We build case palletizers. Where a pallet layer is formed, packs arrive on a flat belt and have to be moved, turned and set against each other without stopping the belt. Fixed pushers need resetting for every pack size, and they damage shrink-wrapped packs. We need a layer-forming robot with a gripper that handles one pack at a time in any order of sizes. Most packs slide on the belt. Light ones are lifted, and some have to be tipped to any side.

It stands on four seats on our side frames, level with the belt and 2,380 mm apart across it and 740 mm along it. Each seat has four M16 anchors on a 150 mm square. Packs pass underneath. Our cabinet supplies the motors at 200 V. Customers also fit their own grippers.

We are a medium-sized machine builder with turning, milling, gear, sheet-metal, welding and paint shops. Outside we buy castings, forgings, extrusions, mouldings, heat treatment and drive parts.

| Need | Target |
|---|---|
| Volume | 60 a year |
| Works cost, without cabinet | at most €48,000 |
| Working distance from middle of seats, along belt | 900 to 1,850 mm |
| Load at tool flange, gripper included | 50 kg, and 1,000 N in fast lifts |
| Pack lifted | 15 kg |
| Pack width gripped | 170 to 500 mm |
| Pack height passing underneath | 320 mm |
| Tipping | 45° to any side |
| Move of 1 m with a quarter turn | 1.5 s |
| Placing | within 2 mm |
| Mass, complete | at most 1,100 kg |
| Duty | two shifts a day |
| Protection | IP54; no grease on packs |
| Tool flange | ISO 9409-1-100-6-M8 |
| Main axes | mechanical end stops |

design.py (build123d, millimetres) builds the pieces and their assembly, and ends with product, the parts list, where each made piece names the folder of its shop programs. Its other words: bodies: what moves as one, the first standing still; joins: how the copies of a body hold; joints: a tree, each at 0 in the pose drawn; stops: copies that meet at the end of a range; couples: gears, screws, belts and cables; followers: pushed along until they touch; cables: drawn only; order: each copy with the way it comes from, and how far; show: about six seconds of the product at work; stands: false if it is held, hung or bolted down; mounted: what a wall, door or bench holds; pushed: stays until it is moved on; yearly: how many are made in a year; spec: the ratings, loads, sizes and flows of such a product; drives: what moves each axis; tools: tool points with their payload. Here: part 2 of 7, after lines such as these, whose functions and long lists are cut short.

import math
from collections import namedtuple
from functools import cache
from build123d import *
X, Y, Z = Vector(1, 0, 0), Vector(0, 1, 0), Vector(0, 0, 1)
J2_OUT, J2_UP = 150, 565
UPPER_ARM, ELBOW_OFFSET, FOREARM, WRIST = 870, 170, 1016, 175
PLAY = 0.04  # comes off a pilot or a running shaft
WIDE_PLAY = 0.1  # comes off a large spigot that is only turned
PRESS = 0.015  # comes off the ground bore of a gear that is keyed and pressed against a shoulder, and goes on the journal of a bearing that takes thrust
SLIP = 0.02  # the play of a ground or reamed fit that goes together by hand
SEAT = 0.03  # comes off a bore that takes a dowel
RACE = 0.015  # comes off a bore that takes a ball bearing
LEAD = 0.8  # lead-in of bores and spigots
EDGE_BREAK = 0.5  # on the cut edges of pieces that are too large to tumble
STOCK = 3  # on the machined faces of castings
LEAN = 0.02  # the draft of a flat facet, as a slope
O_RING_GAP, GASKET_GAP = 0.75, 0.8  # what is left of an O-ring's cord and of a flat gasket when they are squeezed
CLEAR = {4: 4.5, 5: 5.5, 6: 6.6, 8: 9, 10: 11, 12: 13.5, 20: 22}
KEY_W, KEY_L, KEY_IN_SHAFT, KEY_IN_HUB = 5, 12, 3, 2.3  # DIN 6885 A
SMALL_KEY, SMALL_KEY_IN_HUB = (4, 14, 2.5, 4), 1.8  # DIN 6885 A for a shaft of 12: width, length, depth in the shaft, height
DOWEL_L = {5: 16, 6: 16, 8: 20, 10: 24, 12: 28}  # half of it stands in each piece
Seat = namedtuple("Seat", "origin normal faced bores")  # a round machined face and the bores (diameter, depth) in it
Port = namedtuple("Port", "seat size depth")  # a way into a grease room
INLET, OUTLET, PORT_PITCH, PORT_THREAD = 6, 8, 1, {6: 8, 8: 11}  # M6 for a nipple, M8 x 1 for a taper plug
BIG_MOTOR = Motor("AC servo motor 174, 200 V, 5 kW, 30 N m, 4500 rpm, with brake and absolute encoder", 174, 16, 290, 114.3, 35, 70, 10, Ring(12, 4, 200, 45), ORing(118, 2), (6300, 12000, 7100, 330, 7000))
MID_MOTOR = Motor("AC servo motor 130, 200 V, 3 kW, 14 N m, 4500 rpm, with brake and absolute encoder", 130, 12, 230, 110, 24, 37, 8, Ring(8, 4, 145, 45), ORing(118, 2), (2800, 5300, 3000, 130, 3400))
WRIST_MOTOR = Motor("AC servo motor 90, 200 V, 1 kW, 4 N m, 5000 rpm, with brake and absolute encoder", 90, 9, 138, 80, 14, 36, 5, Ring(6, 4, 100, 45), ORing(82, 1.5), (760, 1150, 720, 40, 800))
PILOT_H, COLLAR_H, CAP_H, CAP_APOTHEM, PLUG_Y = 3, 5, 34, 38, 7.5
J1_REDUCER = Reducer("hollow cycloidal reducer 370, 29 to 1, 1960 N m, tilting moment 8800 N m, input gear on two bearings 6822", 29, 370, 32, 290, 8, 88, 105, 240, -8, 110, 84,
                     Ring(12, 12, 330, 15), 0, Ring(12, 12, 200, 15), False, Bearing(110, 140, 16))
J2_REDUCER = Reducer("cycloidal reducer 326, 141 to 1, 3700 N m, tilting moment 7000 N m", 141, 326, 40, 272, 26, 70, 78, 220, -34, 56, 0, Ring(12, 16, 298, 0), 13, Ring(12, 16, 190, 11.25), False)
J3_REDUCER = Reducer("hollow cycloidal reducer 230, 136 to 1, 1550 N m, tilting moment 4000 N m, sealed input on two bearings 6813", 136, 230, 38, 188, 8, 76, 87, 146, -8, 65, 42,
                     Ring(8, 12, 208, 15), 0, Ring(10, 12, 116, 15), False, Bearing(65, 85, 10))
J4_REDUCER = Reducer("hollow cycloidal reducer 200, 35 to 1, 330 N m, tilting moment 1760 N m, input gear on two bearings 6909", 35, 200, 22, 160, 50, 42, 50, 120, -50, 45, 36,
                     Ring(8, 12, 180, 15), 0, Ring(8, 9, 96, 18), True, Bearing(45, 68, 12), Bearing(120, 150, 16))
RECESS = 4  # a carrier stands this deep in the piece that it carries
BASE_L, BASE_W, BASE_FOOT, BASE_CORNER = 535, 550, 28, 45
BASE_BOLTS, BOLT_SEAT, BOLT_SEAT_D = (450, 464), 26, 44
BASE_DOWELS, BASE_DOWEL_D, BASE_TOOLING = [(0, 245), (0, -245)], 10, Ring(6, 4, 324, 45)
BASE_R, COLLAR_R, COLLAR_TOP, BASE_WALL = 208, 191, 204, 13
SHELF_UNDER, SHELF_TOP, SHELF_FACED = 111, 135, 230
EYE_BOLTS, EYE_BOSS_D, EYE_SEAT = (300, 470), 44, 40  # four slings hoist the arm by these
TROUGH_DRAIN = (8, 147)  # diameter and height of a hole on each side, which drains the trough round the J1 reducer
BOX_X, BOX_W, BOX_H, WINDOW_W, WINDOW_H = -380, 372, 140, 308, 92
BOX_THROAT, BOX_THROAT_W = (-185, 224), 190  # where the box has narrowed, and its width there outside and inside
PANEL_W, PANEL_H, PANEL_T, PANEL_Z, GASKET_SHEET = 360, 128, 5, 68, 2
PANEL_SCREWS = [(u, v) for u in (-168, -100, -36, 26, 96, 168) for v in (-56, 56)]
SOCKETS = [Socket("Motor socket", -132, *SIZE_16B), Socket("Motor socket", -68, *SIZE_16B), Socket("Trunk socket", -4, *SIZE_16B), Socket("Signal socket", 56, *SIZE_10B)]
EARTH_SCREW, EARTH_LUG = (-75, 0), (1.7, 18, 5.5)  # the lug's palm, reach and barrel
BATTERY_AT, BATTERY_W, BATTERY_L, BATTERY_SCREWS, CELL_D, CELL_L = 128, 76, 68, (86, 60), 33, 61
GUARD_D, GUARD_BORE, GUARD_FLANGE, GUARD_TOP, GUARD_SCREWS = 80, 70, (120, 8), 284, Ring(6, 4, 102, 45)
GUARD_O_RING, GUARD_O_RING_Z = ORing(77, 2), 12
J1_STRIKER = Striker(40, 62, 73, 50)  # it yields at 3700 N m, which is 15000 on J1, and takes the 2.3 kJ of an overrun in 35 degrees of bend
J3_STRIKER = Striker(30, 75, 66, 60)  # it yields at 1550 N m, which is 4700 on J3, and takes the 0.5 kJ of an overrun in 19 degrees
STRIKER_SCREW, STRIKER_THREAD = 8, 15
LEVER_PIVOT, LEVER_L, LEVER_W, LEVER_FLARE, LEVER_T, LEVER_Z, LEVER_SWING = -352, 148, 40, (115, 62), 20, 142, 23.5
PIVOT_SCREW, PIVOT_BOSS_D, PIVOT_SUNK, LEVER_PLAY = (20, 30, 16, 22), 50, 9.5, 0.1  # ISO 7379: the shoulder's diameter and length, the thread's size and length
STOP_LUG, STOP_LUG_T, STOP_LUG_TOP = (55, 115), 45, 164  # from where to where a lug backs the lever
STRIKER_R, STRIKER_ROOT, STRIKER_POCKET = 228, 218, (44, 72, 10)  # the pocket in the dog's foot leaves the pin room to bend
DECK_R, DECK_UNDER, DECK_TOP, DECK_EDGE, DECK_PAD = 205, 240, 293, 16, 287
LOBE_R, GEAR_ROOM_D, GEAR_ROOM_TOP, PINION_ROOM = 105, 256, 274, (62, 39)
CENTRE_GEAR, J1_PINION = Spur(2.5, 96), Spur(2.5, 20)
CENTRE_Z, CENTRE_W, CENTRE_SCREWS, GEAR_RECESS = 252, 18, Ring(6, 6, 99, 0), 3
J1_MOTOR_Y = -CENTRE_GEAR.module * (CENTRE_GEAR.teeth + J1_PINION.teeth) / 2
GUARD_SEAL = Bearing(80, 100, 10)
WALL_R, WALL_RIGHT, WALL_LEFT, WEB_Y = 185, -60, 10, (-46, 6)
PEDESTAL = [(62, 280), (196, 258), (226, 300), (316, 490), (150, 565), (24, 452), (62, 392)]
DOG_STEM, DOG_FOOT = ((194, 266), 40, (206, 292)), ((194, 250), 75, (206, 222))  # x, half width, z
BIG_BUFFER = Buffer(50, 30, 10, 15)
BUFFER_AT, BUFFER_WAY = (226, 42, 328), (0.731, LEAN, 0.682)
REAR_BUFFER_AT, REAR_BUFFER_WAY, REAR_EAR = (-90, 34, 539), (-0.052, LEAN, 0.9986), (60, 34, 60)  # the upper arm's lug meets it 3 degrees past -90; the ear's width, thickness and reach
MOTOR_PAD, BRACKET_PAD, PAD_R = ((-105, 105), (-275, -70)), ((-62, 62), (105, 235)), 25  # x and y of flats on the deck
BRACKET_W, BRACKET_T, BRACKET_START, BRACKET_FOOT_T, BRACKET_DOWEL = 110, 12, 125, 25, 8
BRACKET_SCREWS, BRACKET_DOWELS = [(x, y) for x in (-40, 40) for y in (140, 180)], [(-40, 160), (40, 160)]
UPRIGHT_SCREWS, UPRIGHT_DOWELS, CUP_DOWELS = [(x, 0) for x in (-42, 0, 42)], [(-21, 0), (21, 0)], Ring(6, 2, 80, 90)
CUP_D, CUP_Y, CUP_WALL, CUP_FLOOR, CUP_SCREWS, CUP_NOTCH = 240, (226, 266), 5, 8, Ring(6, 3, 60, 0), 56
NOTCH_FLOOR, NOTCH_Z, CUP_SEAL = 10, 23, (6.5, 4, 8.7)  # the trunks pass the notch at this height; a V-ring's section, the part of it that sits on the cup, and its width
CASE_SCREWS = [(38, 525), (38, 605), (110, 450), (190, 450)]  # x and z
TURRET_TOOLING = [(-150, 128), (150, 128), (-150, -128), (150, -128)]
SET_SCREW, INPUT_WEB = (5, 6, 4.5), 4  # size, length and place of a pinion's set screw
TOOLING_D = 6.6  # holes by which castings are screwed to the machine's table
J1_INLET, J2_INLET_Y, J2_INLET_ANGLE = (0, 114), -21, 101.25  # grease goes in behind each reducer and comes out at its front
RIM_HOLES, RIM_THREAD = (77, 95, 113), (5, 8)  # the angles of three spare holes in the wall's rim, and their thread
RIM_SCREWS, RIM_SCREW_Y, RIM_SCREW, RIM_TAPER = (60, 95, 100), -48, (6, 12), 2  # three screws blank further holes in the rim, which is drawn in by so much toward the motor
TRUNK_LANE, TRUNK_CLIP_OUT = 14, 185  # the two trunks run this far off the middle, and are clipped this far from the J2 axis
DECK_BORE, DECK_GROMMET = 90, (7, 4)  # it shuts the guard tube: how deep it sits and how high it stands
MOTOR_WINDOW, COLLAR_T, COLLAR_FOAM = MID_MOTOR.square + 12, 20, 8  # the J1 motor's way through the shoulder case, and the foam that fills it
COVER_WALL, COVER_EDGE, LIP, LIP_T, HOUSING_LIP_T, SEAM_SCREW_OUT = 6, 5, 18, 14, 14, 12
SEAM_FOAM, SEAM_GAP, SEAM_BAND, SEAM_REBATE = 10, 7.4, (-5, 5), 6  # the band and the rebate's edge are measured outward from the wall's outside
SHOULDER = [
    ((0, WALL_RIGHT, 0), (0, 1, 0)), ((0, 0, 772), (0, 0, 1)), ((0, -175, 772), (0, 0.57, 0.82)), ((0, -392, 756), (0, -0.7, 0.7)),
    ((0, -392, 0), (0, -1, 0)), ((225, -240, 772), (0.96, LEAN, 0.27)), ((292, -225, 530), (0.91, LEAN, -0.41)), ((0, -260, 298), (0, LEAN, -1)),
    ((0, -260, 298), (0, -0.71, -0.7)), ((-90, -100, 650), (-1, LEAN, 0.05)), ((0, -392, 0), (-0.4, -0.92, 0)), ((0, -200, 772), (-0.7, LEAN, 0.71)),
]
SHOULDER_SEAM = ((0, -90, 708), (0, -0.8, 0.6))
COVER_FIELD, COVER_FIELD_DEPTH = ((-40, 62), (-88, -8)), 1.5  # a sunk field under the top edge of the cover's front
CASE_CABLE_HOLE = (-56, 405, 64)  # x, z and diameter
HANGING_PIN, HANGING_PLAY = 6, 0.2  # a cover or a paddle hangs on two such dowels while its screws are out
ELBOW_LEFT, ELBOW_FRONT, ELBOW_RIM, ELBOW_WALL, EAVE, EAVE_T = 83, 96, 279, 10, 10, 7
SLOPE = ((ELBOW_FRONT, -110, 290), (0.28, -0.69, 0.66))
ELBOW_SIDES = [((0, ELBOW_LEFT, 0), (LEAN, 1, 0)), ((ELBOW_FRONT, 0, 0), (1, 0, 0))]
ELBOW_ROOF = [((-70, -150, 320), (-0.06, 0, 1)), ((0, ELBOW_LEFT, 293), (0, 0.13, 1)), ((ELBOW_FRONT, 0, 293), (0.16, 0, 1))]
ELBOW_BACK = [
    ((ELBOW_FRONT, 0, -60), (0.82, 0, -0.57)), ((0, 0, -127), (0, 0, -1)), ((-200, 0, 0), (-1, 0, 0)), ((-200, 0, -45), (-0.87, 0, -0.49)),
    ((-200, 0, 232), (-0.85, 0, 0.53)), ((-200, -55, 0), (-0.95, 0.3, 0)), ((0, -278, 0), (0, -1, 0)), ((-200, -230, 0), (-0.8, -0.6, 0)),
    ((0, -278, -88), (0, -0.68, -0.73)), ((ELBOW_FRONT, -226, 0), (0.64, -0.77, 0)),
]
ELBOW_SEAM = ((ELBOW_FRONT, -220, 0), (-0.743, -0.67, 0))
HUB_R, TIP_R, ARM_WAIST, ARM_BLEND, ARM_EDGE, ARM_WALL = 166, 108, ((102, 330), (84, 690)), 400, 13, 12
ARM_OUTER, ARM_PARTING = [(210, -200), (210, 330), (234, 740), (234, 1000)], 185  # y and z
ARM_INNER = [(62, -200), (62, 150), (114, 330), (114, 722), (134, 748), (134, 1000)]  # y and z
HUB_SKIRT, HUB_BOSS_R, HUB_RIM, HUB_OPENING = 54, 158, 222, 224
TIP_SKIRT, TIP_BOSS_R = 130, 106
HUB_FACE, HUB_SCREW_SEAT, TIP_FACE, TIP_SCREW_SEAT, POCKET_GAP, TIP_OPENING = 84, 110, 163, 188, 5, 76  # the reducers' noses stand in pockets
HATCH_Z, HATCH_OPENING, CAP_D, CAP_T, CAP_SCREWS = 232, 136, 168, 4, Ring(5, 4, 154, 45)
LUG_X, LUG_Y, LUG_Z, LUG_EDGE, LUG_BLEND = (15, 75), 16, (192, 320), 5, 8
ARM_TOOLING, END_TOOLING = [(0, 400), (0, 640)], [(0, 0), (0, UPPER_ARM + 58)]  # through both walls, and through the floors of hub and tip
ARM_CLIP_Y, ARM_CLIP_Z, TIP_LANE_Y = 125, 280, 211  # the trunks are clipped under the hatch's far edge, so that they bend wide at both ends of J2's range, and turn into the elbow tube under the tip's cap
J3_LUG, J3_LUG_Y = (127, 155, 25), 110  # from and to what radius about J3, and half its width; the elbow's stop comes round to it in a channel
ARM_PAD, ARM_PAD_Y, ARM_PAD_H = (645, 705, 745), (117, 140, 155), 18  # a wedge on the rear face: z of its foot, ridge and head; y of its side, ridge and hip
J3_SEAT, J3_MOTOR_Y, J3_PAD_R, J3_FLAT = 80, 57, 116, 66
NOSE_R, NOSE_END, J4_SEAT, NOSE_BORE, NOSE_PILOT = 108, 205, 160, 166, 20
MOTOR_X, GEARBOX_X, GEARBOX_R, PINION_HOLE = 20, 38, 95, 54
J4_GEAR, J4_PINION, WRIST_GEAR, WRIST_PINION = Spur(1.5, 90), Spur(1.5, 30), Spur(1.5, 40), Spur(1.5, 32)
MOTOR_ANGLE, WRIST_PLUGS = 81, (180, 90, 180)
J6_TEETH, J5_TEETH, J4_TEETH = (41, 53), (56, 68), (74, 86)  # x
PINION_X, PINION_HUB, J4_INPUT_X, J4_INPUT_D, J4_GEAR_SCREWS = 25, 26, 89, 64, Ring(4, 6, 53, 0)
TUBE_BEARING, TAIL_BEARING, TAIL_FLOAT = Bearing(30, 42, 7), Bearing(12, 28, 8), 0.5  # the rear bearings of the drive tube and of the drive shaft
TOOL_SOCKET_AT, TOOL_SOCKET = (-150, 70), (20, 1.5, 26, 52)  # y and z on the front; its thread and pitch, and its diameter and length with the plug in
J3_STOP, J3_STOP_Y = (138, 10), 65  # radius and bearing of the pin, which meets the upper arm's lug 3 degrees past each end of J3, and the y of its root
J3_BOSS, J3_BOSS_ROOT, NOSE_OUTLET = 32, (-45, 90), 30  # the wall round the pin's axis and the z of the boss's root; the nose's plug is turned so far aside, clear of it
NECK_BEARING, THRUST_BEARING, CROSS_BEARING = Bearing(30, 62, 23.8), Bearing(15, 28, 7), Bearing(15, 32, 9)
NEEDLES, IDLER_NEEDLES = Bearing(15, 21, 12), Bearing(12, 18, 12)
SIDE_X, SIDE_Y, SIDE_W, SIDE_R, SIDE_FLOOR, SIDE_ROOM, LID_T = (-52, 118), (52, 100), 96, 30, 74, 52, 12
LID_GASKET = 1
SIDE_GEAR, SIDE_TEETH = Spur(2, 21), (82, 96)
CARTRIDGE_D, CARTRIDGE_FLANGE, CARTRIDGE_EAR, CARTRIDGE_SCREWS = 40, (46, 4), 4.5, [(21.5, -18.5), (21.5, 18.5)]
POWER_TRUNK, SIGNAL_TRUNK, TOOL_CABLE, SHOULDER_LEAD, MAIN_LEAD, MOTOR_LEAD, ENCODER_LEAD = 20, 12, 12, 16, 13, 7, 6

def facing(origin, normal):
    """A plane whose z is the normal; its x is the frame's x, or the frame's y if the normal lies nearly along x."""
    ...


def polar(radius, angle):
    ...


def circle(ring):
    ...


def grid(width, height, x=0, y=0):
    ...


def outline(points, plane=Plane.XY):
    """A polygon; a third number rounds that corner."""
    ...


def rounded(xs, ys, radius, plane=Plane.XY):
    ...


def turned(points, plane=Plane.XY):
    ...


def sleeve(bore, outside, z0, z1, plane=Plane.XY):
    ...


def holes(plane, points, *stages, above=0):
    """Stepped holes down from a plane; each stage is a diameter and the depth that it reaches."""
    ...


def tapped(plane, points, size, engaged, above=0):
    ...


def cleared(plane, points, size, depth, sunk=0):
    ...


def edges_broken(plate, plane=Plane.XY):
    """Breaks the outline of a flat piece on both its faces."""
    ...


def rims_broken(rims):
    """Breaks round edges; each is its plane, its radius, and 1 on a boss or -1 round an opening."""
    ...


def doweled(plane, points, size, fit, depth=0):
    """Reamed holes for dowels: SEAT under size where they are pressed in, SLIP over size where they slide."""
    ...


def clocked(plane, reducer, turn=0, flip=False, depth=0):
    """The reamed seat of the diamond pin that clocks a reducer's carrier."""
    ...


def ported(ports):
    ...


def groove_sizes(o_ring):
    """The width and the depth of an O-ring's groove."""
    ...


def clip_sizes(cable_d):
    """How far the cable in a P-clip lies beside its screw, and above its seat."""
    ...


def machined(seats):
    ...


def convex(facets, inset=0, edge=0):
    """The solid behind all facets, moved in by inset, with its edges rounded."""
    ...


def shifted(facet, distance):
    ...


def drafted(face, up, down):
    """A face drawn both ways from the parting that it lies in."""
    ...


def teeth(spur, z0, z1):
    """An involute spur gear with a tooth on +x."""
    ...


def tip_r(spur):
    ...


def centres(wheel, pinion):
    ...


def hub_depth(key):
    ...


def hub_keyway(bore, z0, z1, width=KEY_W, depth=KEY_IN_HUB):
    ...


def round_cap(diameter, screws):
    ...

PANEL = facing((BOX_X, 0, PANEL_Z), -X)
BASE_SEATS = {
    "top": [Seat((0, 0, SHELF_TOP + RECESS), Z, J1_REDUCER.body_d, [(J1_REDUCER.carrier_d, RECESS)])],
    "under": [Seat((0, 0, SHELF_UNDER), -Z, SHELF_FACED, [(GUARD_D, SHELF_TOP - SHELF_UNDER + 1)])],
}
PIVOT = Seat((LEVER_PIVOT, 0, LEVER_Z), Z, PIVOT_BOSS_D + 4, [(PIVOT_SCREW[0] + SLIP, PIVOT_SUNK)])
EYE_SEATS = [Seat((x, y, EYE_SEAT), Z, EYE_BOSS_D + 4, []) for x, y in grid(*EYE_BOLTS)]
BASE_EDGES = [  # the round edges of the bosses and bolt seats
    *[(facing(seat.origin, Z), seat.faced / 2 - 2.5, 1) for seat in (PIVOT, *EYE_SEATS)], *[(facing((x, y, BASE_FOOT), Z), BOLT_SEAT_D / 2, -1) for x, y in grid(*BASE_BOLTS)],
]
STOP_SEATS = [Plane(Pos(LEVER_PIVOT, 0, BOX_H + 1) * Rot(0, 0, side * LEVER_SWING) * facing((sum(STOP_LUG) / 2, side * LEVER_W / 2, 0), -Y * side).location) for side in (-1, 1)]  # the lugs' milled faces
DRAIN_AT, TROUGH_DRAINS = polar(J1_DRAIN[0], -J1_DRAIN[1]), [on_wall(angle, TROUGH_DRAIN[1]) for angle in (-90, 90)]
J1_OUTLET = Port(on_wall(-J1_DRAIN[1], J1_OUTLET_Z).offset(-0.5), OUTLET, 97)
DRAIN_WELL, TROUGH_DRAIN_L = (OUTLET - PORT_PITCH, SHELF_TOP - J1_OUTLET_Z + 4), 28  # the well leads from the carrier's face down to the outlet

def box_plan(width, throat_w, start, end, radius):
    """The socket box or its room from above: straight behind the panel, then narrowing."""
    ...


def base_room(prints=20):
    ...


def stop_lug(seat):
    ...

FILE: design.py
@cache
def base_casting():
    with BuildPart() as base:
        add(drafted(rounded((-BASE_L / 2, BASE_L / 2), (-BASE_W / 2, BASE_W / 2), BASE_CORNER, Plane.XY.offset(-STOCK)), BASE_FOOT + STOCK, 0))
        revolve(outline([(0, 0), (BASE_R + 20, 0), (BASE_R + 20, BASE_FOOT), (BASE_R, BASE_FOOT, 12), (COLLAR_R, COLLAR_TOP, 4), (0, COLLAR_TOP)], Plane.XZ), Axis.Z)
        add(drafted(Pos(0, 0, -STOCK) * box_plan(BOX_W, BOX_THROAT[1], BOX_X - STOCK - 4, -120, 8), BOX_H + STOCK, 0))
        for seat, root in ((PIVOT, BOX_H), *[(seat, BASE_FOOT) for seat in EYE_SEATS]):
            radius, top = seat.faced / 2 - 2, seat.origin[2] + STOCK
            add(turned([(0, root - 1), (radius + 1, root - 1), (radius - 0.5, top), (0, top)], facing((*seat.origin[:2], 0), Z)))
        add([stop_lug(seat) for seat in STOP_SEATS])
        add(base_room(), mode=Mode.SUBTRACT)
    return base.part


def make_base():
    with BuildPart() as base:
        add(base_casting())
        split(bisect_by=Plane.XY)
        extrude(outline([(BOX_X + EDGE_BREAK, 0), (BOX_X - 1, 0), (BOX_X - 1, EDGE_BREAK + 1)], Plane.XZ), BOX_W / 2 + 1, both=True, mode=Mode.SUBTRACT)
        machined([*BASE_SEATS["top"], *BASE_SEATS["under"], PIVOT, *EYE_SEATS])
        holes(Plane.XY.offset(BASE_FOOT), grid(*BASE_BOLTS), (BOLT_SEAT_D, BASE_FOOT - BOLT_SEAT), (CLEAR[20], BASE_FOOT))
        rims_broken(BASE_EDGES)
        doweled(Plane.XY.offset(BASE_FOOT), BASE_DOWELS, BASE_DOWEL_D, SLIP, BASE_FOOT)
        holes(Plane.XY.offset(EYE_SEAT), grid(*EYE_BOLTS), (16, EYE_SEAT))
        cleared(Plane.XY.offset(SHELF_TOP + 12), circle(BASE_TOOLING), BASE_TOOLING.size, 45)
        under, shelf = facing((0, 0, SHELF_UNDER), -Z), facing((0, 0, SHELF_TOP), Z)
        cleared(under, circle(J1_REDUCER.carrier), J1_REDUCER.carrier.size, SHELF_TOP - SHELF_UNDER)
        clocked(shelf, J1_REDUCER, flip=True)
        tapped(under, [*circle(GUARD_SCREWS), EARTH_SCREW], GUARD_SCREWS.size, 12)
        tapped(PANEL, PANEL_SCREWS, 6, 12)
        holes(shelf, [DRAIN_AT], DRAIN_WELL)
        ported([J1_OUTLET])
        for seat in TROUGH_DRAINS:
            holes(seat, [(0, 0)], (TROUGH_DRAIN[0], TROUGH_DRAIN_L), above=1)
        holes(facing(PIVOT.origin, Z).offset(-PIVOT_SUNK), [(0, 0)], PIVOT_SCREW[2:])
        for seat in STOP_SEATS:
            with Locations(seat):
                Box(STOP_LUG[1] - STOP_LUG[0] + 2, 2 * (STOP_LUG_TOP - BOX_H), STOCK + 1, align=(Align.CENTER, Align.MIN if seat.y_dir.Z > 0 else Align.MAX, Align.MIN), mode=Mode.SUBTRACT)
    return base.part


def make_stop_lever():
    (waist, tip), half = LEVER_FLARE, LEVER_W / 2
    flank = [(-half, half, half - 1), (waist, half), (LEVER_L, tip / 2, 5)]
    with BuildPart() as lever:
        extrude(outline(flank + [(x, -y, *r) for x, y, *r in flank[::-1]]), LEVER_T)
        holes(Plane.XY.offset(LEVER_T), [(0, 0)], (PIVOT_SCREW[0] + LEVER_PLAY, LEVER_T))
    return lever.part


def striker_profile(size):
    radius = (size.d - PLAY) / 2
    return [(0, -size.seated), (radius, -size.seated, 1), (radius, size.free, 2), (0, size.free)]


def striker_hole(size):
    return facing((size.d / 2, 0, -size.screw_at), X)


def striker(size):
    """z = 0 is its root, where it leaves its seat."""
    with BuildPart() as pin:
        add(turned(striker_profile(size)))
        tapped(striker_hole(size), [(0, 0)], STRIKER_SCREW, STRIKER_THREAD)
    return pin.part


def make_j1_striker():
    return striker(J1_STRIKER)


def make_j3_striker():
    return striker(J3_STRIKER)


def make_socket_panel():
    with BuildPart() as panel:
        with BuildSketch():
            RectangleRounded(PANEL_W, PANEL_H, 6)
            for socket in SOCKETS:
                with Locations((socket.at, 0)):
                    RectangleRounded(*socket.cut, 3, mode=Mode.SUBTRACT)
            with Locations((BATTERY_AT, 0)):
                Circle(6, mode=Mode.SUBTRACT)
        extrude(amount=PANEL_T)
        edges_broken(panel)
        top = Plane.XY.offset(PANEL_T)
        cleared(top, PANEL_SCREWS, 6, PANEL_T)
        holes(top, FITTING_SCREWS, (4, PANEL_T))
    return panel.part


def make_panel_gasket():
    with BuildPart() as strip:
        with BuildSketch():
            RectangleRounded(PANEL_W, PANEL_H, 6)
            RectangleRounded(WINDOW_W, WINDOW_H, 3, mode=Mode.SUBTRACT)
        extrude(amount=GASKET_SHEET)
        cleared(Plane.XY.offset(GASKET_SHEET), PANEL_SCREWS, 6, GASKET_SHEET)
    return strip.part


FITTING_SCREWS = [p for socket in SOCKETS for p in grid(*socket.screws, socket.at)] + grid(*BATTERY_SCREWS, BATTERY_AT)
GUARD_L = GUARD_TOP - SHELF_UNDER
GUARD_TUBE = [(GUARD_BORE / 2, -GUARD_FLANGE[1], 2), (GUARD_FLANGE[0] / 2, -GUARD_FLANGE[1], LEAD), (GUARD_FLANGE[0] / 2, 0, 0.4), ((GUARD_D - WIDE_PLAY) / 2, 0),
              ((GUARD_D - WIDE_PLAY) / 2, GUARD_L, 1.5), (GUARD_BORE / 2, GUARD_L, 2)]
GUARD_GROOVE = (GUARD_O_RING.bore, *[GUARD_O_RING_Z + side * groove_sizes(GUARD_O_RING)[0] / 2 for side in (-1, 1)])  # diameter, from, to


def make_guard_tube():
    with BuildPart() as tube:
        add(turned(GUARD_TUBE))
        add(sleeve(GUARD_GROOVE[0], GUARD_D, *GUARD_GROOVE[1:]), mode=Mode.SUBTRACT)
        cleared(Plane.XY, circle(GUARD_SCREWS), GUARD_SCREWS.size, GUARD_FLANGE[1])
    return tube.part


# Turret

J2_LEFT, J2_RIGHT = facing((J2_OUT, WALL_LEFT, J2_UP), Y), facing((J2_OUT, WALL_RIGHT, J2_UP), -Y)
J1_MOTOR = facing((0, J1_MOTOR_Y, DECK_PAD), Z)
BUFFERS = [facing(BUFFER_AT, BUFFER_WAY), facing(REAR_BUFFER_AT, REAR_BUFFER_WAY)]
TURRET_SEATS = {
    "under": [Seat((0, 0, DECK_UNDER), -Z, J1_REDUCER.flange_d + 6, [(J1_REDUCER.body_d, J1_REDUCER.back + 1), (GEAR_ROOM_D, GEAR_ROOM_TOP - DECK_UNDER),
                   (GUARD_SEAL.outside, GEAR_ROOM_TOP - DECK_UNDER + GUARD_SEAL.width), (DECK_BORE, DECK_TOP - DECK_UNDER + 1)])],
    "top": [Seat(J1_MOTOR.origin, Z, 0, [(MID_MOTOR.pilot, PILOT_H + 1), PINION_ROOM])],
    "left": [Seat(J2_LEFT.origin, Y, 2 * WALL_R + 4, [(J2_REDUCER.body_d, 2 - J2_REDUCER.first)])],
    "right": [Seat(J2_RIGHT.origin, -Y, 2 * WALL_R + 4, [(BIG_MOTOR.pilot, WALL_LEFT - WALL_RIGHT + J2_REDUCER.first)])],
}
DECK_PADS = [MOTOR_PAD, BRACKET_PAD]
DOG_SEAT = Seat((STRIKER_R, 0, STRIKER_ROOT), -Z, 0, [(J1_STRIKER.d, J1_STRIKER.seated + 0.5)])
DOG_SCREW = facing((STRIKER_R, -DOG_STEM[1], STRIKER_ROOT + J1_STRIKER.screw_at), -Y)


def dog_pocket():
    length, width, radius = STRIKER_POCKET
    return rounded((-length / 2, length / 2), (-width / 2, width / 2), radius, facing(DOG_SEAT.origin, -Z))


def on_rim(angle, y):
    """A plane on the rim of the turret's wall that looks away from J2."""
    (x, z), slope = polar(1, angle), RIM_TAPER / (STOCK - WALL_RIGHT)
    return facing((J2_OUT + x * (WALL_R + slope * y), y, J2_UP + z * (WALL_R + slope * y)), (x, -slope, z))


TURRET_PORTS = [Port(facing((*J1_INLET, DECK_PAD), Z), INLET, 18), Port(on_rim(J2_INLET_ANGLE, J2_INLET_Y), INLET, 53)]
RIM_SEATS = [on_rim(angle, J2_INLET_Y) for angle in RIM_HOLES]
RIM_SCREW_SEATS = [on_rim(angle, RIM_SCREW_Y) for angle in RIM_SCREWS]


@cache
def turret_rooms(prints=25):
    ceiling, floor = GEAR_ROOM_TOP - STOCK, WALL_LEFT + J2_REDUCER.first - 2 + STOCK
    gears = outline([(0, DECK_UNDER - 10 - prints), (GEAR_ROOM_D / 2 - STOCK, DECK_UNDER - 10 - prints), (GEAR_ROOM_D / 2 - STOCK, ceiling, 5), (GUARD_D / 2, ceiling),
                     (GUARD_D / 2, DECK_TOP + prints), (0, DECK_TOP + prints)], Plane.XZ)
    reducer = outline([(0, WALL_RIGHT - prints), (BIG_MOTOR.pilot / 2 - STOCK, WALL_RIGHT - prints), (BIG_MOTOR.pilot / 2 - STOCK, floor), (J2_REDUCER.body_d / 2 - STOCK, floor, 5),
                       (J2_REDUCER.body_d / 2 - STOCK, WALL_LEFT + prints), (0, WALL_LEFT + prints)], Plane.XZ)
    return Solid.revolve(gears, 360, Axis.Z), facing((J2_OUT, 0, J2_UP), Y) * Solid.revolve(reducer, 360, Axis.Z)


@cache
def turret_casting():
    tangent = math.degrees(math.asin((DECK_R - LOBE_R) / -J1_MOTOR_Y))
    with BuildPart() as deck:
        with BuildSketch(Plane.XY.offset(DECK_UNDER - 12)):
            with BuildLine():
                rim = CenterArc((0, 0), DECK_R, -tangent, 180 + 2 * tangent)
                lobe = CenterArc((0, J1_MOTOR_Y), LOBE_R, 180 + tangent, 180 - 2 * tangent)
                Line(rim @ 1, lobe @ 0)
                Line(lobe @ 1, rim @ 0)
            make_face()
        extrude(amount=DECK_TOP - DECK_UNDER + 13)
        chamfer(deck.edges().group_by(Axis.Z)[-1], DECK_EDGE)
        add(convex([((0, 0, z), (0, side * 0.015, way)) for side in (-1, 1) for z, way in ((DECK_TOP, 1), (DECK_UNDER - 6, -1))]), mode=Mode.INTERSECT)
    with BuildPart() as turret:
        add(deck.part)
        add(drafted(outline([(x, z, 12) for x, z in PEDESTAL], Plane.XZ), -WEB_Y[0], WEB_Y[1]))
        add(turned([(0, WALL_RIGHT - STOCK), (WALL_R - RIM_TAPER, WALL_RIGHT - STOCK, 6), (WALL_R, 0), (WALL_R - 0.5, WALL_LEFT + STOCK, 6), (0, WALL_LEFT + STOCK)], facing((J2_OUT, 0, J2_UP), Y)))
        for xs, half, zs in (DOG_STEM, DOG_FOOT):
            add(drafted(rounded(xs, zs, 5, Plane.XZ), half, half))
        (front, rear), (width, thickness, reach) = (seat.origin for seat in BUFFERS), REAR_EAR
        add(convex([(front, BUFFER_WAY), (front + Vector(-20, 0, 22), (-0.68, LEAN, 0.73)), (front + Vector(20, 0, -22), (0.68, LEAN, -0.73)),
                    ((0, BUFFER_AT[1] + BIG_BUFFER.d / 2 + 1, 0), Y), ((0, 0, 0), -Y), ((0, 0, DECK_TOP - 30), -Z)]))
        ear = [(rear, REAR_BUFFER_WAY), (rear - X * width / 2, (-1, LEAN, 0)), (rear + X * width / 2, (1, LEAN, 0)), (rear - Z * thickness, (0, 0.3, -1)), ((0, reach, 0), Y), ((0, 0, 0), -Y)]
        web = [(rear.X - width / 2 - 2, rear.Z), (rear.X - width / 2 - 2, rear.Z - thickness - 16), (PEDESTAL[-2][0] + 12, PEDESTAL[-2][1] - 14), (-10, rear.Z + 6)]
        add([convex(ear), drafted(outline([(x, z, 3) for x, z in web], Plane.XZ), 30, WEB_Y[1])])
        add(list(turret_rooms()), mode=Mode.SUBTRACT)
    return turret.part


def make_turret():
    with BuildPart() as turret:
        add(turret_casting())
        machined([*sum(TURRET_SEATS.values(), []), DOG_SEAT])
        extrude(dog_pocket(), STRIKER_ROOT - DOG_FOOT[2][0], mode=Mode.SUBTRACT)
        cleared(DOG_SCREW, [(0, 0)], STRIKER_SCREW, DOG_STEM[1])
        for xs, ys in DECK_PADS:
            extrude(rounded(xs, ys, PAD_R, Plane.XY.offset(DECK_PAD)), 10, mode=Mode.SUBTRACT)
        tapped(facing((0, 0, DECK_UNDER), -Z), circle(J1_REDUCER.case), 12, 18)
        tapped(J1_MOTOR, circle(MID_MOTOR.screws), 8, 13)
        tapped(Plane.XY.offset(DECK_PAD), BRACKET_SCREWS, 8, 15)
        doweled(Plane.XY.offset(DECK_PAD), BRACKET_DOWELS, BRACKET_DOWEL, -SEAT)
        tapped(J2_LEFT, circle(J2_REDUCER.case), 12, 18)
        tapped(J2_RIGHT, circle(BIG_MOTOR.screws), 12, 19)
        tapped(facing((0, WALL_RIGHT, 0), -Y), CASE_SCREWS, 8, 14)
        for seat in BUFFERS:
            tapped(seat, [(0, 0)], BIG_BUFFER.stud, BIG_BUFFER.stud_l)
        ported(TURRET_PORTS)
        for seat in RIM_SEATS:
            tapped(seat, [(0, 0)], *RIM_THREAD, above=1)
        for seat in RIM_SCREW_SEATS:
            tapped(seat, [(0, 0)], *RIM_SCREW)
        holes(Plane.XY.offset(DECK_TOP), TURRET_TOOLING, (TOOLING_D, 70))
    return turret.part


CENTRE_BLANK = [(J1_REDUCER.bore / 2, CENTRE_W, LEAD), (J1_REDUCER.bore / 2, GEAR_RECESS), (J1_REDUCER.input_d / 2, GEAR_RECESS), (J1_REDUCER.input_d / 2, 0, 0.5),
                (tip_r(CENTRE_GEAR), 0), (tip_r(CENTRE_GEAR), CENTRE_W)]


def hobbed(spur, z0, z1):
    """Cuts the tooth gaps into a blank."""
    add(sleeve(0, 2 * tip_r(spur) + 2, z0, z1).cut(teeth(spur, z0, z1)), mode=Mode.SUBTRACT)


def make_centre_gear():
    with BuildPart() as gear:
        add(turned(CENTRE_BLANK))
        hobbed(CENTRE_GEAR, 0, CENTRE_W)
        cleared(Plane.XY.offset(CENTRE_W), circle(CENTRE_SCREWS), 6, CENTRE_W, sunk=7)
    return gear.part


KeyedGear = namedtuple("KeyedGear", "spur bore length hub teeth key keyed set_screw beyond", defaults=[False, 0])  # teeth: from and to; keyed: how far the fitted bore goes; beyond: a narrower bore past it


def gear_blank(gear):
    (z0, z1), hub, tip, bore = gear.teeth, gear.hub / 2, tip_r(gear.spur), gear.bore / 2
    relief = gear.beyond / 2 or bore + KEY_IN_HUB + 1
    start = [(hub, 0, 0.5), (hub, z0)] if z0 else []
    end = [(hub, z1), (hub, gear.length, 0.5)] if z1 < gear.length else []
    inside = [(relief, gear.length, 0.5), (relief, gear.keyed), (bore, gear.keyed)] if gear.keyed < gear.length else [(bore, gear.length, 0.5)]
    return [(bore, 0, 0.5), *start, (tip, z0), (tip, z1), *end, *inside]


def keyed_gear(gear):
    with BuildPart() as wheel:
        add(turned(gear_blank(gear)))
        hobbed(gear.spur, *gear.teeth)
        if gear.set_screw:
            holes(facing((0, gear.hub / 2, SET_SCREW[2]), Y), [(0, 0)], (SET_SCREW[0], gear.hub / 2))
        if gear.key:
            hub_keyway(gear.bore, 0, gear.keyed, gear.key, hub_depth(gear.key))
    return wheel.part


def motor_pinion(spur, span):
    length = span[1] - PINION_X
    return KeyedGear(spur, WRIST_MOTOR.shaft_d + 0.02, length, PINION_HUB, (span[0] - PINION_X, length), KEY_W, min(length, 32), True)


J1_PINION_GEAR = KeyedGear(J1_PINION, MID_MOTOR.shaft_d + 0.02, 31, 38, (9, 31), MID_MOTOR.key, 31, True)
J4_PINION_GEAR, J5_PINION_GEAR, J6_PINION_GEAR = motor_pinion(J4_PINION, J4_TEETH), motor_pinion(WRIST_PINION, J5_TEETH), motor_pinion(WRIST_PINION, J6_TEETH)
TAIL_X = GEARBOX_X - TAIL_FLOAT  # the front of the drive shaft's rear bearing
J5_GEAR_L, J6_GEAR_L = J4_TEETH[0] - J5_TEETH[0] - 1, J6_TEETH[1] - TAIL_X
J5_WHEEL = KeyedGear(WRIST_GEAR, TUBE_BEARING.bore - PRESS, J5_GEAR_L, 40, (0, J5_TEETH[1] - J5_TEETH[0]), KEY_W, J5_GEAR_L)
J6_WHEEL = KeyedGear(WRIST_GEAR, TAIL_BEARING.bore - PRESS, J6_GEAR_L, 19, (J6_TEETH[0] - TAIL_X, J6_GEAR_L), SMALL_KEY[0], J6_GEAR_L)
SIDE_HUB_Y, SIDE_GEAR_W = SIDE_FLOOR + CARTRIDGE_FLANGE[1], SIDE_TEETH[1] - SIDE_TEETH[0]
SIDE_WHEEL = KeyedGear(SIDE_GEAR, CROSS_BEARING.bore - PRESS, SIDE_GEAR_W, 0, (0, SIDE_GEAR_W), KEY_W, SIDE_GEAR_W)
LID_Y = SIDE_Y[1] + GASKET_GAP * LID_GASKET
IDLER_TOP = LID_Y - 0.5  # the idler hangs from here, with a shoulder for its needle bearing
IDLER_WHEEL = KeyedGear(SIDE_GEAR, IDLER_NEEDLES.outside - RACE, IDLER_TOP - SIDE_FLOOR - 0.5, 26, (IDLER_TOP - SIDE_TEETH[1], IDLER_TOP - SIDE_TEETH[0]), 0, IDLER_TOP - SIDE_TEETH[0] - 1, beyond=13)


def make_j1_pinion():
    return keyed_gear(J1_PINION_GEAR)


def make_j4_pinion():
    return keyed_gear(J4_PINION_GEAR)


def make_j5_pinion():
    return keyed_gear(J5_PINION_GEAR)


def make_j6_pinion():
    return keyed_gear(J6_PINION_GEAR)


def make_j5_gear():
    return keyed_gear(J5_WHEEL)


def make_j6_gear():
    return keyed_gear(J6_WHEEL)


def make_side_gear():
    return keyed_gear(SIDE_WHEEL)


def make_idler_gear():
    return keyed_gear(IDLER_WHEEL)


J4_GEAR_L, J4_GEAR_W = J4_INPUT_X + GEAR_RECESS - J4_TEETH[0], J4_TEETH[1] - J4_TEETH[0]
J4_SEAT_R, J4_BEARING_X = (TUBE_BEARING.outside - RACE) / 2, J4_INPUT_X - TUBE_BEARING.width  # the drive tube's bearing is shut in between the gear's lip and the reducer's input

J4_BLANK = [(19.5, 0, 0.5), (tip_r(J4_GEAR), 0), (tip_r(J4_GEAR), J4_GEAR_W), (38, J4_GEAR_W), (38, J4_GEAR_L, 0.5), (J4_INPUT_D / 2, J4_GEAR_L, 0.5),
            (J4_INPUT_D / 2, J4_GEAR_L - GEAR_RECESS), (J4_SEAT_R, J4_GEAR_L - GEAR_RECESS, 0.5), (J4_SEAT_R, J4_BEARING_X - J4_TEETH[0]), (19.5, J4_BEARING_X - J4_TEETH[0])]


def make_j4_gear():
    with BuildPart() as gear:
        add(turned(J4_BLANK))
        hobbed(J4_GEAR, 0, J4_GEAR_W)
        cleared(facing((0, 0, 0), -Z), circle(J4_GEAR_SCREWS), 4, J4_GEAR_L, sunk=5)
    return gear.part


# Motor covers


def seam_outline(facets, seam, grown):
    """The outline of a faceted body in its seam, grown all round."""
    plane = facing(*seam)
    face = convex([*facets, seam]).faces().sort_by(Axis(plane.origin, plane.z_dir))[-1]
    face = Face(face.outer_wire().offset_2d(grown, Kind.ARC if grown > 0 else Kind.INTERSECTION))
    return face if face.normal_at().dot(plane.z_dir) > 0 else -face


def lip(facets, seam, start, end, width=LIP):
    face = seam_outline(facets, seam, width)
    return Solid.extrude(face.translate(face.normal_at() * start), face.normal_at() * (end - start))


def seam_screws(facets, seam, places):
    """Points on the lip, in the seam's plane: each place is a facet's number and a share of the way along its edge."""
    plane, points = facing(*seam), []
    edges = seam_outline(facets, seam, SEAM_SCREW_OUT).edges().filter_by(GeomType.LINE)
    for number, share in places:
        side = facing(*facets[number])
        edge = max(edges.filter_by(lambda e: abs(e.tangent_at().dot(side.z_dir)) < 1e-4), key=lambda e: side.to_local_coords(e.center()).Z)
        ends = sorted((plane.to_local_coords(edge @ k) for k in (0, 1)), key=lambda p: (round(p.X + p.Y, 1)))
        point = ends[0] + (ends[1] - ends[0]) * share
        points.append((round(point.X), round(point.Y)))
    return points


SHOULDER_SCREWS = seam_screws(SHOULDER, SHOULDER_SEAM, [(2, 0.2), (2, 0.8), (5, 0.15), (5, 0.8), (8, 0.2), (8, 0.8), (9, 0.2), (9, 0.8)])
ELBOW_FACETS = ELBOW_BACK + ELBOW_SIDES + ELBOW_ROOF + [SLOPE]
ELBOW_SCREWS = seam_screws(ELBOW_FACETS, ELBOW_SEAM, [(1, 0.08), (1, 0.5), (1, 0.92), (5, 0.05), (5, 0.5), (5, 0.95), (11, 0.1), (11, 0.78)])
SHOULDER_PINS, ELBOW_PINS = seam_screws(SHOULDER, SHOULDER_SEAM, [(2, 0.35), (2, 0.65)]), seam_screws(ELBOW_FACETS, ELBOW_SEAM, [(5, 0.7), (11, 0.5)])


def hung(plane, pins):
    """Blind holes for the hanging dowels."""
    holes(plane, pins, (HANGING_PIN + HANGING_PLAY, DOWEL_L[HANGING_PIN] / 2 + 1))


@cache
def shoulder_shell():
    with BuildPart() as shell:
        add(convex(SHOULDER, edge=COVER_EDGE))
        add(lip(SHOULDER, SHOULDER_SEAM, -HOUSING_LIP_T, LIP_T))
        add(convex(SHOULDER, COVER_WALL, 3), mode=Mode.SUBTRACT)
    return shell.part


@cache
def shoulder_case_casting():
    with BuildPart() as case:
        add(shoulder_shell())
        split(bisect_by=facing(*SHOULDER_SEAM), keep=Keep.BOTTOM)
        for plane, square, depth in ((J2_RIGHT, BIG_MOTOR.square + 8, 10), (J1_MOTOR, MOTOR_WINDOW, 24)):
            extrude(rounded((-square / 2, square / 2), (-square / 2, square / 2), 10, plane.offset(-1)), depth, mode=Mode.SUBTRACT)
        holes(facing((0, WALL_RIGHT - 10, 0), -Y), [CASE_CABLE_HOLE[:2]], (CASE_CABLE_HOLE[2], 12))
    return case.part


def make_shoulder_case():
    with BuildPart() as case:
        add(shoulder_case_casting())
        cleared(facing((0, WALL_RIGHT - COVER_WALL, 0), -Y), CASE_SCREWS, 8, COVER_WALL)
        tapped(facing(*SHOULDER_SEAM), SHOULDER_SCREWS, 6, 11)
        doweled(facing(*SHOULDER_SEAM), SHOULDER_PINS, HANGING_PIN, -SEAT)
    return case.part


@cache
def shoulder_cover_casting():
    with BuildPart() as cover:
        add(shoulder_shell())
        split(bisect_by=facing(*SHOULDER_SEAM))
        add(lip(SHOULDER, SHOULDER_SEAM, -1, SEAM_GAP, SEAM_REBATE), mode=Mode.SUBTRACT)
        front = Plane(SHOULDER[5][0], Z.cross(Vector(SHOULDER[5][1])), SHOULDER[5][1])
        extrude(rounded(*COVER_FIELD, 6, front), -COVER_FIELD_DEPTH, taper=30, mode=Mode.SUBTRACT)
    return cover.part


def make_shoulder_cover():
    with BuildPart() as cover:
        add(shoulder_cover_casting())
        cleared(facing(*SHOULDER_SEAM).offset(LIP_T), SHOULDER_SCREWS, 6, LIP_T)
        hung(facing(*SHOULDER_SEAM).reverse(), [(x, -y) for x, y in SHOULDER_PINS])
    return cover.part


def within(ends, seam):
    """What lies behind these facets in the seam's plane."""
    plane = facing(*seam)
    return convex([*ends, seam]).faces().filter_by(plane).sort_by(Axis(plane.origin, plane.z_dir))[-1]


def gasket(facets, seam, ends=()):
    """Flat and unsqueezed, in the seam's own coordinates."""
    plane = facing(*seam)
    with BuildPart() as strip:
        with BuildSketch():
            add(plane.to_local_coords(seam_outline(facets, seam, SEAM_BAND[1])))
            add(plane.to_local_coords(seam_outline(facets, seam, SEAM_BAND[0])), mode=Mode.SUBTRACT)
            if ends:
                add(plane.to_local_coords(within(ends, seam)), mode=Mode.INTERSECT)
        extrude(amount=SEAM_FOAM, dir=Z)
    return strip.part


def make_shoulder_gasket():
    return gasket(SHOULDER, SHOULDER_SEAM)


def make_elbow_gasket():
    """Its ends cover those of the rim's seal."""
    return gasket(ELBOW_FACETS, ELBOW_SEAM, UNDER_EAVES)


def make_motor_collar():
    """Unsqueezed; it stands on the deck round the J1 motor's flange."""
    with BuildPart() as collar:
        with BuildSketch():
            RectangleRounded(MID_MOTOR.square + 2 * COLLAR_FOAM, MID_MOTOR.square + 2 * COLLAR_FOAM, 12)
            RectangleRounded(MID_MOTOR.square, MID_MOTOR.square, 4, mode=Mode.SUBTRACT)
        extrude(amount=COLLAR_T)
    return collar.part


# Harness way round the shoulder

BRACKET_EYE, CUP_TURN = 52, 120
FOOT_END = facing((0, CUP_Y[1], DECK_PAD + BRACKET_FOOT_T / 2), Y)
CUP_SEAT = facing((J2_OUT, CUP_Y[1], J2_UP), -Y).location * Rot(0, 0, -CUP_TURN)  # its x points through the cup's notch
TRUNKS = [(POWER_TRUNK, -1), (SIGNAL_TRUNK, 1)]
TRUNK_CLIPS = [CUP_SEAT * Pos(TRUNK_CLIP_OUT, side * (TRUNK_LANE + clip_sizes(d)[0])) * Rot(0, 0, 90 * side) for d, side in TRUNKS]


def make_bracket_foot():
    """Its own frame is the turret's."""
    top = Plane.XY.offset(DECK_PAD + BRACKET_FOOT_T)
    with BuildPart() as foot:
        add(block((-BRACKET_W / 2, BRACKET_W / 2), (BRACKET_START, CUP_Y[1]), (DECK_PAD, DECK_PAD + BRACKET_FOOT_T)))
        cleared(top, BRACKET_SCREWS, 8, BRACKET_FOOT_T)
        doweled(top, BRACKET_DOWELS, BRACKET_DOWEL, SLIP, BRACKET_FOOT_T)
        tapped(FOOT_END, UPRIGHT_SCREWS, 8, 18)
        doweled(FOOT_END, UPRIGHT_DOWELS, BRACKET_DOWEL, -SEAT)
    return foot.part


def make_harness_bracket():
    """The upright, from its foot to the J2 axis; its own frame is the turret's."""
    half, heel, inside = BRACKET_W / 2, DECK_PAD + BRACKET_FOOT_T + 5, Plane(CUP_SEAT)
    with BuildPart() as bracket:
        extrude(outline([(-half, DECK_PAD, 3), (half, DECK_PAD, 3), (half, heel, 20), (J2_OUT + BRACKET_EYE, J2_UP - BRACKET_EYE, 20), (J2_OUT + BRACKET_EYE, J2_UP + BRACKET_EYE, 20),
                         (J2_OUT - BRACKET_EYE, J2_UP + BRACKET_EYE, 20), (-half, heel + 80, 40)], facing((0, CUP_Y[1] + BRACKET_T, 0), -Y)), BRACKET_T)
        edges_broken(bracket, Plane.XZ)
        cleared(FOOT_END.offset(BRACKET_T), UPRIGHT_SCREWS, 8, BRACKET_T)
        doweled(FOOT_END.offset(BRACKET_T), UPRIGHT_DOWELS, BRACKET_DOWEL, SLIP, BRACKET_T)
        cleared(inside, circle(CUP_SCREWS), 6, BRACKET_T)
        doweled(inside, circle(CUP_DOWELS), CUP_DOWELS.size, -SEAT, BRACKET_T)
        for seat in TRUNK_CLIPS:
            holes(Plane(seat), [(0, 0)], (5, BRACKET_T))
    return bracket.part


CUP_H = CUP_Y[1] - CUP_Y[0]
HARNESS_CUP = [(0, 0), (CUP_D / 2, 0, 6), (CUP_D / 2, CUP_H, 1), (CUP_D / 2 - CUP_WALL, CUP_H, 1), (CUP_D / 2 - CUP_WALL, CUP_FLOOR, 4), (0, CUP_FLOOR)]


def make_harness_cup():
    with BuildPart() as cup:
        add(turned(HARNESS_CUP))
        with Locations((CUP_D / 2, 0, NOTCH_FLOOR)):
            Box(40, CUP_NOTCH, CUP_H, align=(Align.CENTER, Align.CENTER, Align.MIN), mode=Mode.SUBTRACT)
        holes(Plane.XY.offset(CUP_FLOOR), circle(CUP_SCREWS), (6, CUP_FLOOR))
        doweled(Plane.XY.offset(CUP_FLOOR), circle(CUP_DOWELS), CUP_DOWELS.size, SLIP, CUP_FLOOR)
    return cup.part


# Upper arm

ARM_SEATS = {
    "inner": [Seat((0, HUB_FACE, 0), -Y, J2_REDUCER.body_d + 2, [(J2_REDUCER.carrier_d, RECESS)]), Seat((0, TIP_FACE, UPPER_ARM), -Y, J3_REDUCER.body_d + 2,
              [(J3_REDUCER.carrier_d, RECESS), (TIP_OPENING, TIP_SCREW_SEAT + STOCK - TIP_FACE + 1)])],
    "outer": [Seat((0, HUB_RIM, 0), Y, CUP_D + 22, []), Seat((0, HUB_RIM, HATCH_Z), Y, CAP_D + 14, []), Seat((0, ARM_OUTER[-1][0] - CAP_T, UPPER_ARM), Y, CAP_D + 2, [])],
}
ARM_CAPS = [facing(seat.origin, Y) for seat in ARM_SEATS["outer"][1:]]
ARM_EDGES = [  # the round edges of the three rims
    (facing(ARM_SEATS["outer"][0].origin, Y), CUP_D / 2 + 7.5, 1), (facing(ARM_SEATS["outer"][0].origin, Y), HUB_OPENING / 2, -1),
    (ARM_CAPS[0], CAP_D / 2 + 3.5, 1), (ARM_CAPS[1].offset(CAP_T), ARM_SEATS["outer"][2].faced / 2, -1), *[(cap, HATCH_OPENING / 2, -1) for cap in ARM_CAPS],
]
ARM_CLIPS = [facing((side * (TRUNK_LANE + clip_sizes(d)[0]), ARM_CLIP_Y, ARM_CLIP_Z), Y).location * Rot(0, 0, 90 - 90 * side) for d, side in TRUNKS]


def arm_body(inset, inner, edge):
    """The side view drawn both ways from the parting, cut to the front view and rounded."""
    hub, tip, ((w0, z0), (w1, z1)) = HUB_R - inset, TIP_R - inset, [(w - inset, z) for w, z in ARM_WAIST]
    with BuildSketch(facing((0, ARM_PARTING, 0), -Y)) as side:
        with BuildLine():
            a = math.degrees(math.atan2(z0, w0) - math.acos(hub / math.hypot(w0, z0)))
            b = math.degrees(math.atan2(z1 - UPPER_ARM, w1) + math.acos(tip / math.hypot(w1, z1 - UPPER_ARM)))
            low, high = CenterArc((0, 0), hub, 180 - a, 180 + 2 * a), CenterArc((0, UPPER_ARM), tip, b, 180 - 2 * b)
            FilletPolyline(low @ 1, (w0, z0), (w1, z1), high @ 0, radius=ARM_BLEND + inset)
            FilletPolyline(high @ 1, (-w1, z1), (-w0, z0), low @ 0, radius=ARM_BLEND + inset)
        make_face()
    face = side.sketch.face()
    face = face if face.normal_at().Y < 0 else -face
    front = [point + (20,) * (0 < k < len(edge_line) - 1) for edge_line in (inner, [(y - inset, z) for y, z in ARM_OUTER[::-1]]) for k, point in enumerate(edge_line)]
    with BuildPart() as body:
        add(drafted(face, ARM_PARTING - 40, 60))
        extrude(outline(front, Plane.YZ), 200, both=True, mode=Mode.INTERSECT)
        fillet(body.edges().filter_by(lambda e: not e.bounding_box().min.Y - 1 < ARM_PARTING < e.bounding_box().max.Y + 1 and abs(e.tangent_at(0.5).Y) < 0.9
                                      and not (e.geom_type == GeomType.LINE and abs(e.tangent_at().X) > 0.99)), edge)
    return body.part


@cache
def arm_room(prints=30):
    floor, neck = HUB_SCREW_SEAT + STOCK, ARM_INNER[2][0] + ARM_WALL
    with BuildPart() as room:
        add(arm_body(ARM_WALL, [(floor, -200), (floor, 135), (90, 195), (neck, 326), (neck, 715), (153, 750), (153, 1000)], 6))
        for z, opening in ((0, HUB_OPENING), (HATCH_Z, HATCH_OPENING), (UPPER_ARM, HATCH_OPENING)):
            add(sleeve(0, opening, ARM_PARTING + 5, ARM_OUTER[-1][0] + prints, facing((0, 0, z), Y)))
        add(turned([(0, 100), (TIP_R + 6, 100), (TIP_R + 3, TIP_SCREW_SEAT + STOCK, 8), (0, TIP_SCREW_SEAT + STOCK)], facing((0, 0, UPPER_ARM), Y)), mode=Mode.SUBTRACT)
        add(turned([(0, 100), (J3_LUG[1] + ARM_WALL + 2, 100), (J3_LUG[1] + ARM_WALL, ARM_INNER[-1][0] + ARM_WALL), (0, ARM_INNER[-1][0] + ARM_WALL)], facing((0, 0, UPPER_ARM), Y)), mode=Mode.SUBTRACT)
        add([turned([(0, -40), (15, -40), (10, 0), (0, 0)], Plane(seat)) for seat in ARM_CLIPS], mode=Mode.SUBTRACT)
    return room.part


def arm_pad():
    (foot, ridge, head), (side, crest, hip), face = ARM_PAD, ARM_PAD_Y, -ARM_WAIST[1][0]
    top = (face - ARM_PAD_H, crest, ridge)
    return convex([(top, (foot - ridge, LEAN * (foot - ridge), -ARM_PAD_H)), (top, (ridge - head, LEAN * (ridge - head), ARM_PAD_H)), (top, (crest - hip, ARM_PAD_H, 0)),
                   ((0, side, 0), -Y), ((face + ARM_WALL - 2, 0, 0), X), ((0, 0, foot - 20), -Z), ((0, 0, head + 12), Z)])


@cache
def upper_arm_casting():
    with BuildPart() as arm:
        add(arm_body(0, ARM_INNER, ARM_EDGE))
        add(drafted(rounded(LUG_X, LUG_Z, 10, facing((0, 120, 0), -Y)), 120 - LUG_Y, 0))
        fillet(arm.edges(Select.NEW), LUG_BLEND)
        fillet(arm.edges().group_by(Axis.Y)[0], LUG_EDGE)
        add(arm_pad())
        add(turned([(0, 100), (J3_LUG[1] + 1, 100), (J3_LUG[1], ARM_INNER[-1][0]), (0, ARM_INNER[-1][0])], facing((0, 0, UPPER_ARM), Y)), mode=Mode.SUBTRACT)
        for z, radius, face, root in ((0, HUB_BOSS_R, HUB_SKIRT, 72), (UPPER_ARM, TIP_BOSS_R, TIP_SKIRT, 150), (0, CUP_D / 2 + 9, HUB_RIM + STOCK, 202), (HATCH_Z, CAP_D / 2 + 5, HUB_RIM + STOCK, 202)):
            add(turned([(0, root), (radius, root), (radius - 1.5, face), (0, face)], facing((0, 0, z), Y)))
        add(convex([*[((side * J3_LUG[2], J3_LUG_Y, 0), (side, -LEAN, 0)) for side in (-1, 1)], ((0, J3_LUG_Y, UPPER_ARM - J3_LUG[0]), (0, -LEAN, 1)),
                    ((0, J3_LUG_Y, UPPER_ARM - J3_LUG[1] - 2), (0, -LEAN, -1)), ((0, J3_LUG_Y, 0), -Y), ((0, TIP_SKIRT + 8, 0), Y)]))
        for z, reducer, skirt, face in ((0, J2_REDUCER, HUB_SKIRT, HUB_FACE), (UPPER_ARM, J3_REDUCER, TIP_SKIRT, TIP_FACE)):
            pocket = reducer.body_d / 2 + POCKET_GAP
            add(turned([(0, skirt - 1), (pocket + 0.4, skirt - 1), (pocket - 0.6, face - STOCK, 3), (0, face - STOCK)], facing((0, 0, z), Y)), mode=Mode.SUBTRACT)
        add(arm_room(), mode=Mode.SUBTRACT)
    return arm.part


def make_upper_arm():
    with BuildPart() as arm:
        add(upper_arm_casting())
        machined(ARM_SEATS["inner"] + ARM_SEATS["outer"])
        rims_broken(ARM_EDGES)
        for z, reducer, face, seat in ((0, J2_REDUCER, HUB_FACE, HUB_SCREW_SEAT), (UPPER_ARM, J3_REDUCER, TIP_FACE, TIP_SCREW_SEAT)):
            cleared(facing((0, seat + STOCK, z), Y), circle(reducer.carrier), reducer.carrier.size, 30, sunk=STOCK)
            clocked(facing((0, face + RECESS, z), -Y), reducer, flip=True)
        for cap in ARM_CAPS:
            holes(cap, circle(CAP_SCREWS), (CAP_SCREWS.size, 26))
        for seat in ARM_CLIPS:
            tapped(Plane(seat), [(0, 0)], 5, 8.5)
        holes(facing((0, HUB_SKIRT, 0), -Y), ARM_TOOLING + END_TOOLING, (TOOLING_D, 190))
    return arm.part


def make_arm_cap():
    return round_cap(CAP_D, CAP_SCREWS)


# Elbow

J3_LEFT, J3_RIGHT = facing((0, J3_SEAT, 0), Y), facing((0, J3_MOTOR_Y, 0), -Y)
NOSE = facing((J4_SEAT, 0, ELBOW_OFFSET), X)
WRIST_MOTOR_AT = [polar(centres(J4_GEAR, J4_PINION), 180), polar(centres(WRIST_GEAR, WRIST_PINION), MOTOR_ANGLE), polar(centres(WRIST_GEAR, WRIST_PINION), -MOTOR_ANGLE)]
WRIST_MOTORS = [facing((MOTOR_X, y, ELBOW_OFFSET + z), -X) for y, z in WRIST_MOTOR_AT]
ELBOW_SEATS = {
    "left": [Seat(J3_LEFT.origin, Y, J3_REDUCER.flange_d + 4, [(J3_REDUCER.body_d, J3_REDUCER.back + 2)])],
    "right": [Seat(J3_RIGHT.origin, -Y, 0, [(MID_MOTOR.pilot, J3_SEAT - J3_MOTOR_Y - J3_REDUCER.back)])],
    "front": [Seat(NOSE.origin, X, J4_REDUCER.flange_d + 4, [(J4_REDUCER.body_d, NOSE_PILOT + 2)]),
              Seat((GEARBOX_X - 1, 0, ELBOW_OFFSET), X, 36, [(TAIL_BEARING.outside + SLIP, TAIL_BEARING.width), (TAIL_BEARING.outside - 4, TAIL_BEARING.width + 1)])],
    "rear": [Seat(plane.origin, -X, 0, [(WRIST_MOTOR.pilot, PILOT_H + 1), (PINION_HOLE, depth)])
             for plane, depth in zip(WRIST_MOTORS, (J4_TEETH[1] + 2 - MOTOR_X, GEARBOX_X - MOTOR_X + 1, GEARBOX_X - MOTOR_X + 1))],
}
MOTOR_PLATE = [(-140, 120, 12), (-42, 120, 6), (-42, 71, 12), (53, 71, 3), (53, 274, 3), (-42, 274, 12), (-42, 220, 6), (-140, 220, 12)]  # y and z
TOOL_SOCKET_SEAT = facing((ELBOW_FRONT, *TOOL_SOCKET_AT), X)
NOSE_PORTS = [Port(Plane(Pos(ELBOW_FRONT + 20, 0, ELBOW_OFFSET) * Rot(angle, 0, 0) * Pos(0, 0, NOSE_R - 8)), size, 22) for size, angle in ((INLET, 0), (OUTLET, 180 - NOSE_OUTLET))]
UNDER_ROOF = [((0, 0, ELBOW_RIM), Z), shifted(SLOPE, -10 - SEAM_GAP)]
UNDER_EAVES, RIM_WALLS = [shifted(facet, SEAM_GAP) for facet in UNDER_ROOF], [*ELBOW_BACK, *ELBOW_SIDES, ((0, 0, 400), Z)]
J3_STOP_X, J3_STOP_Z = polar(*J3_STOP)
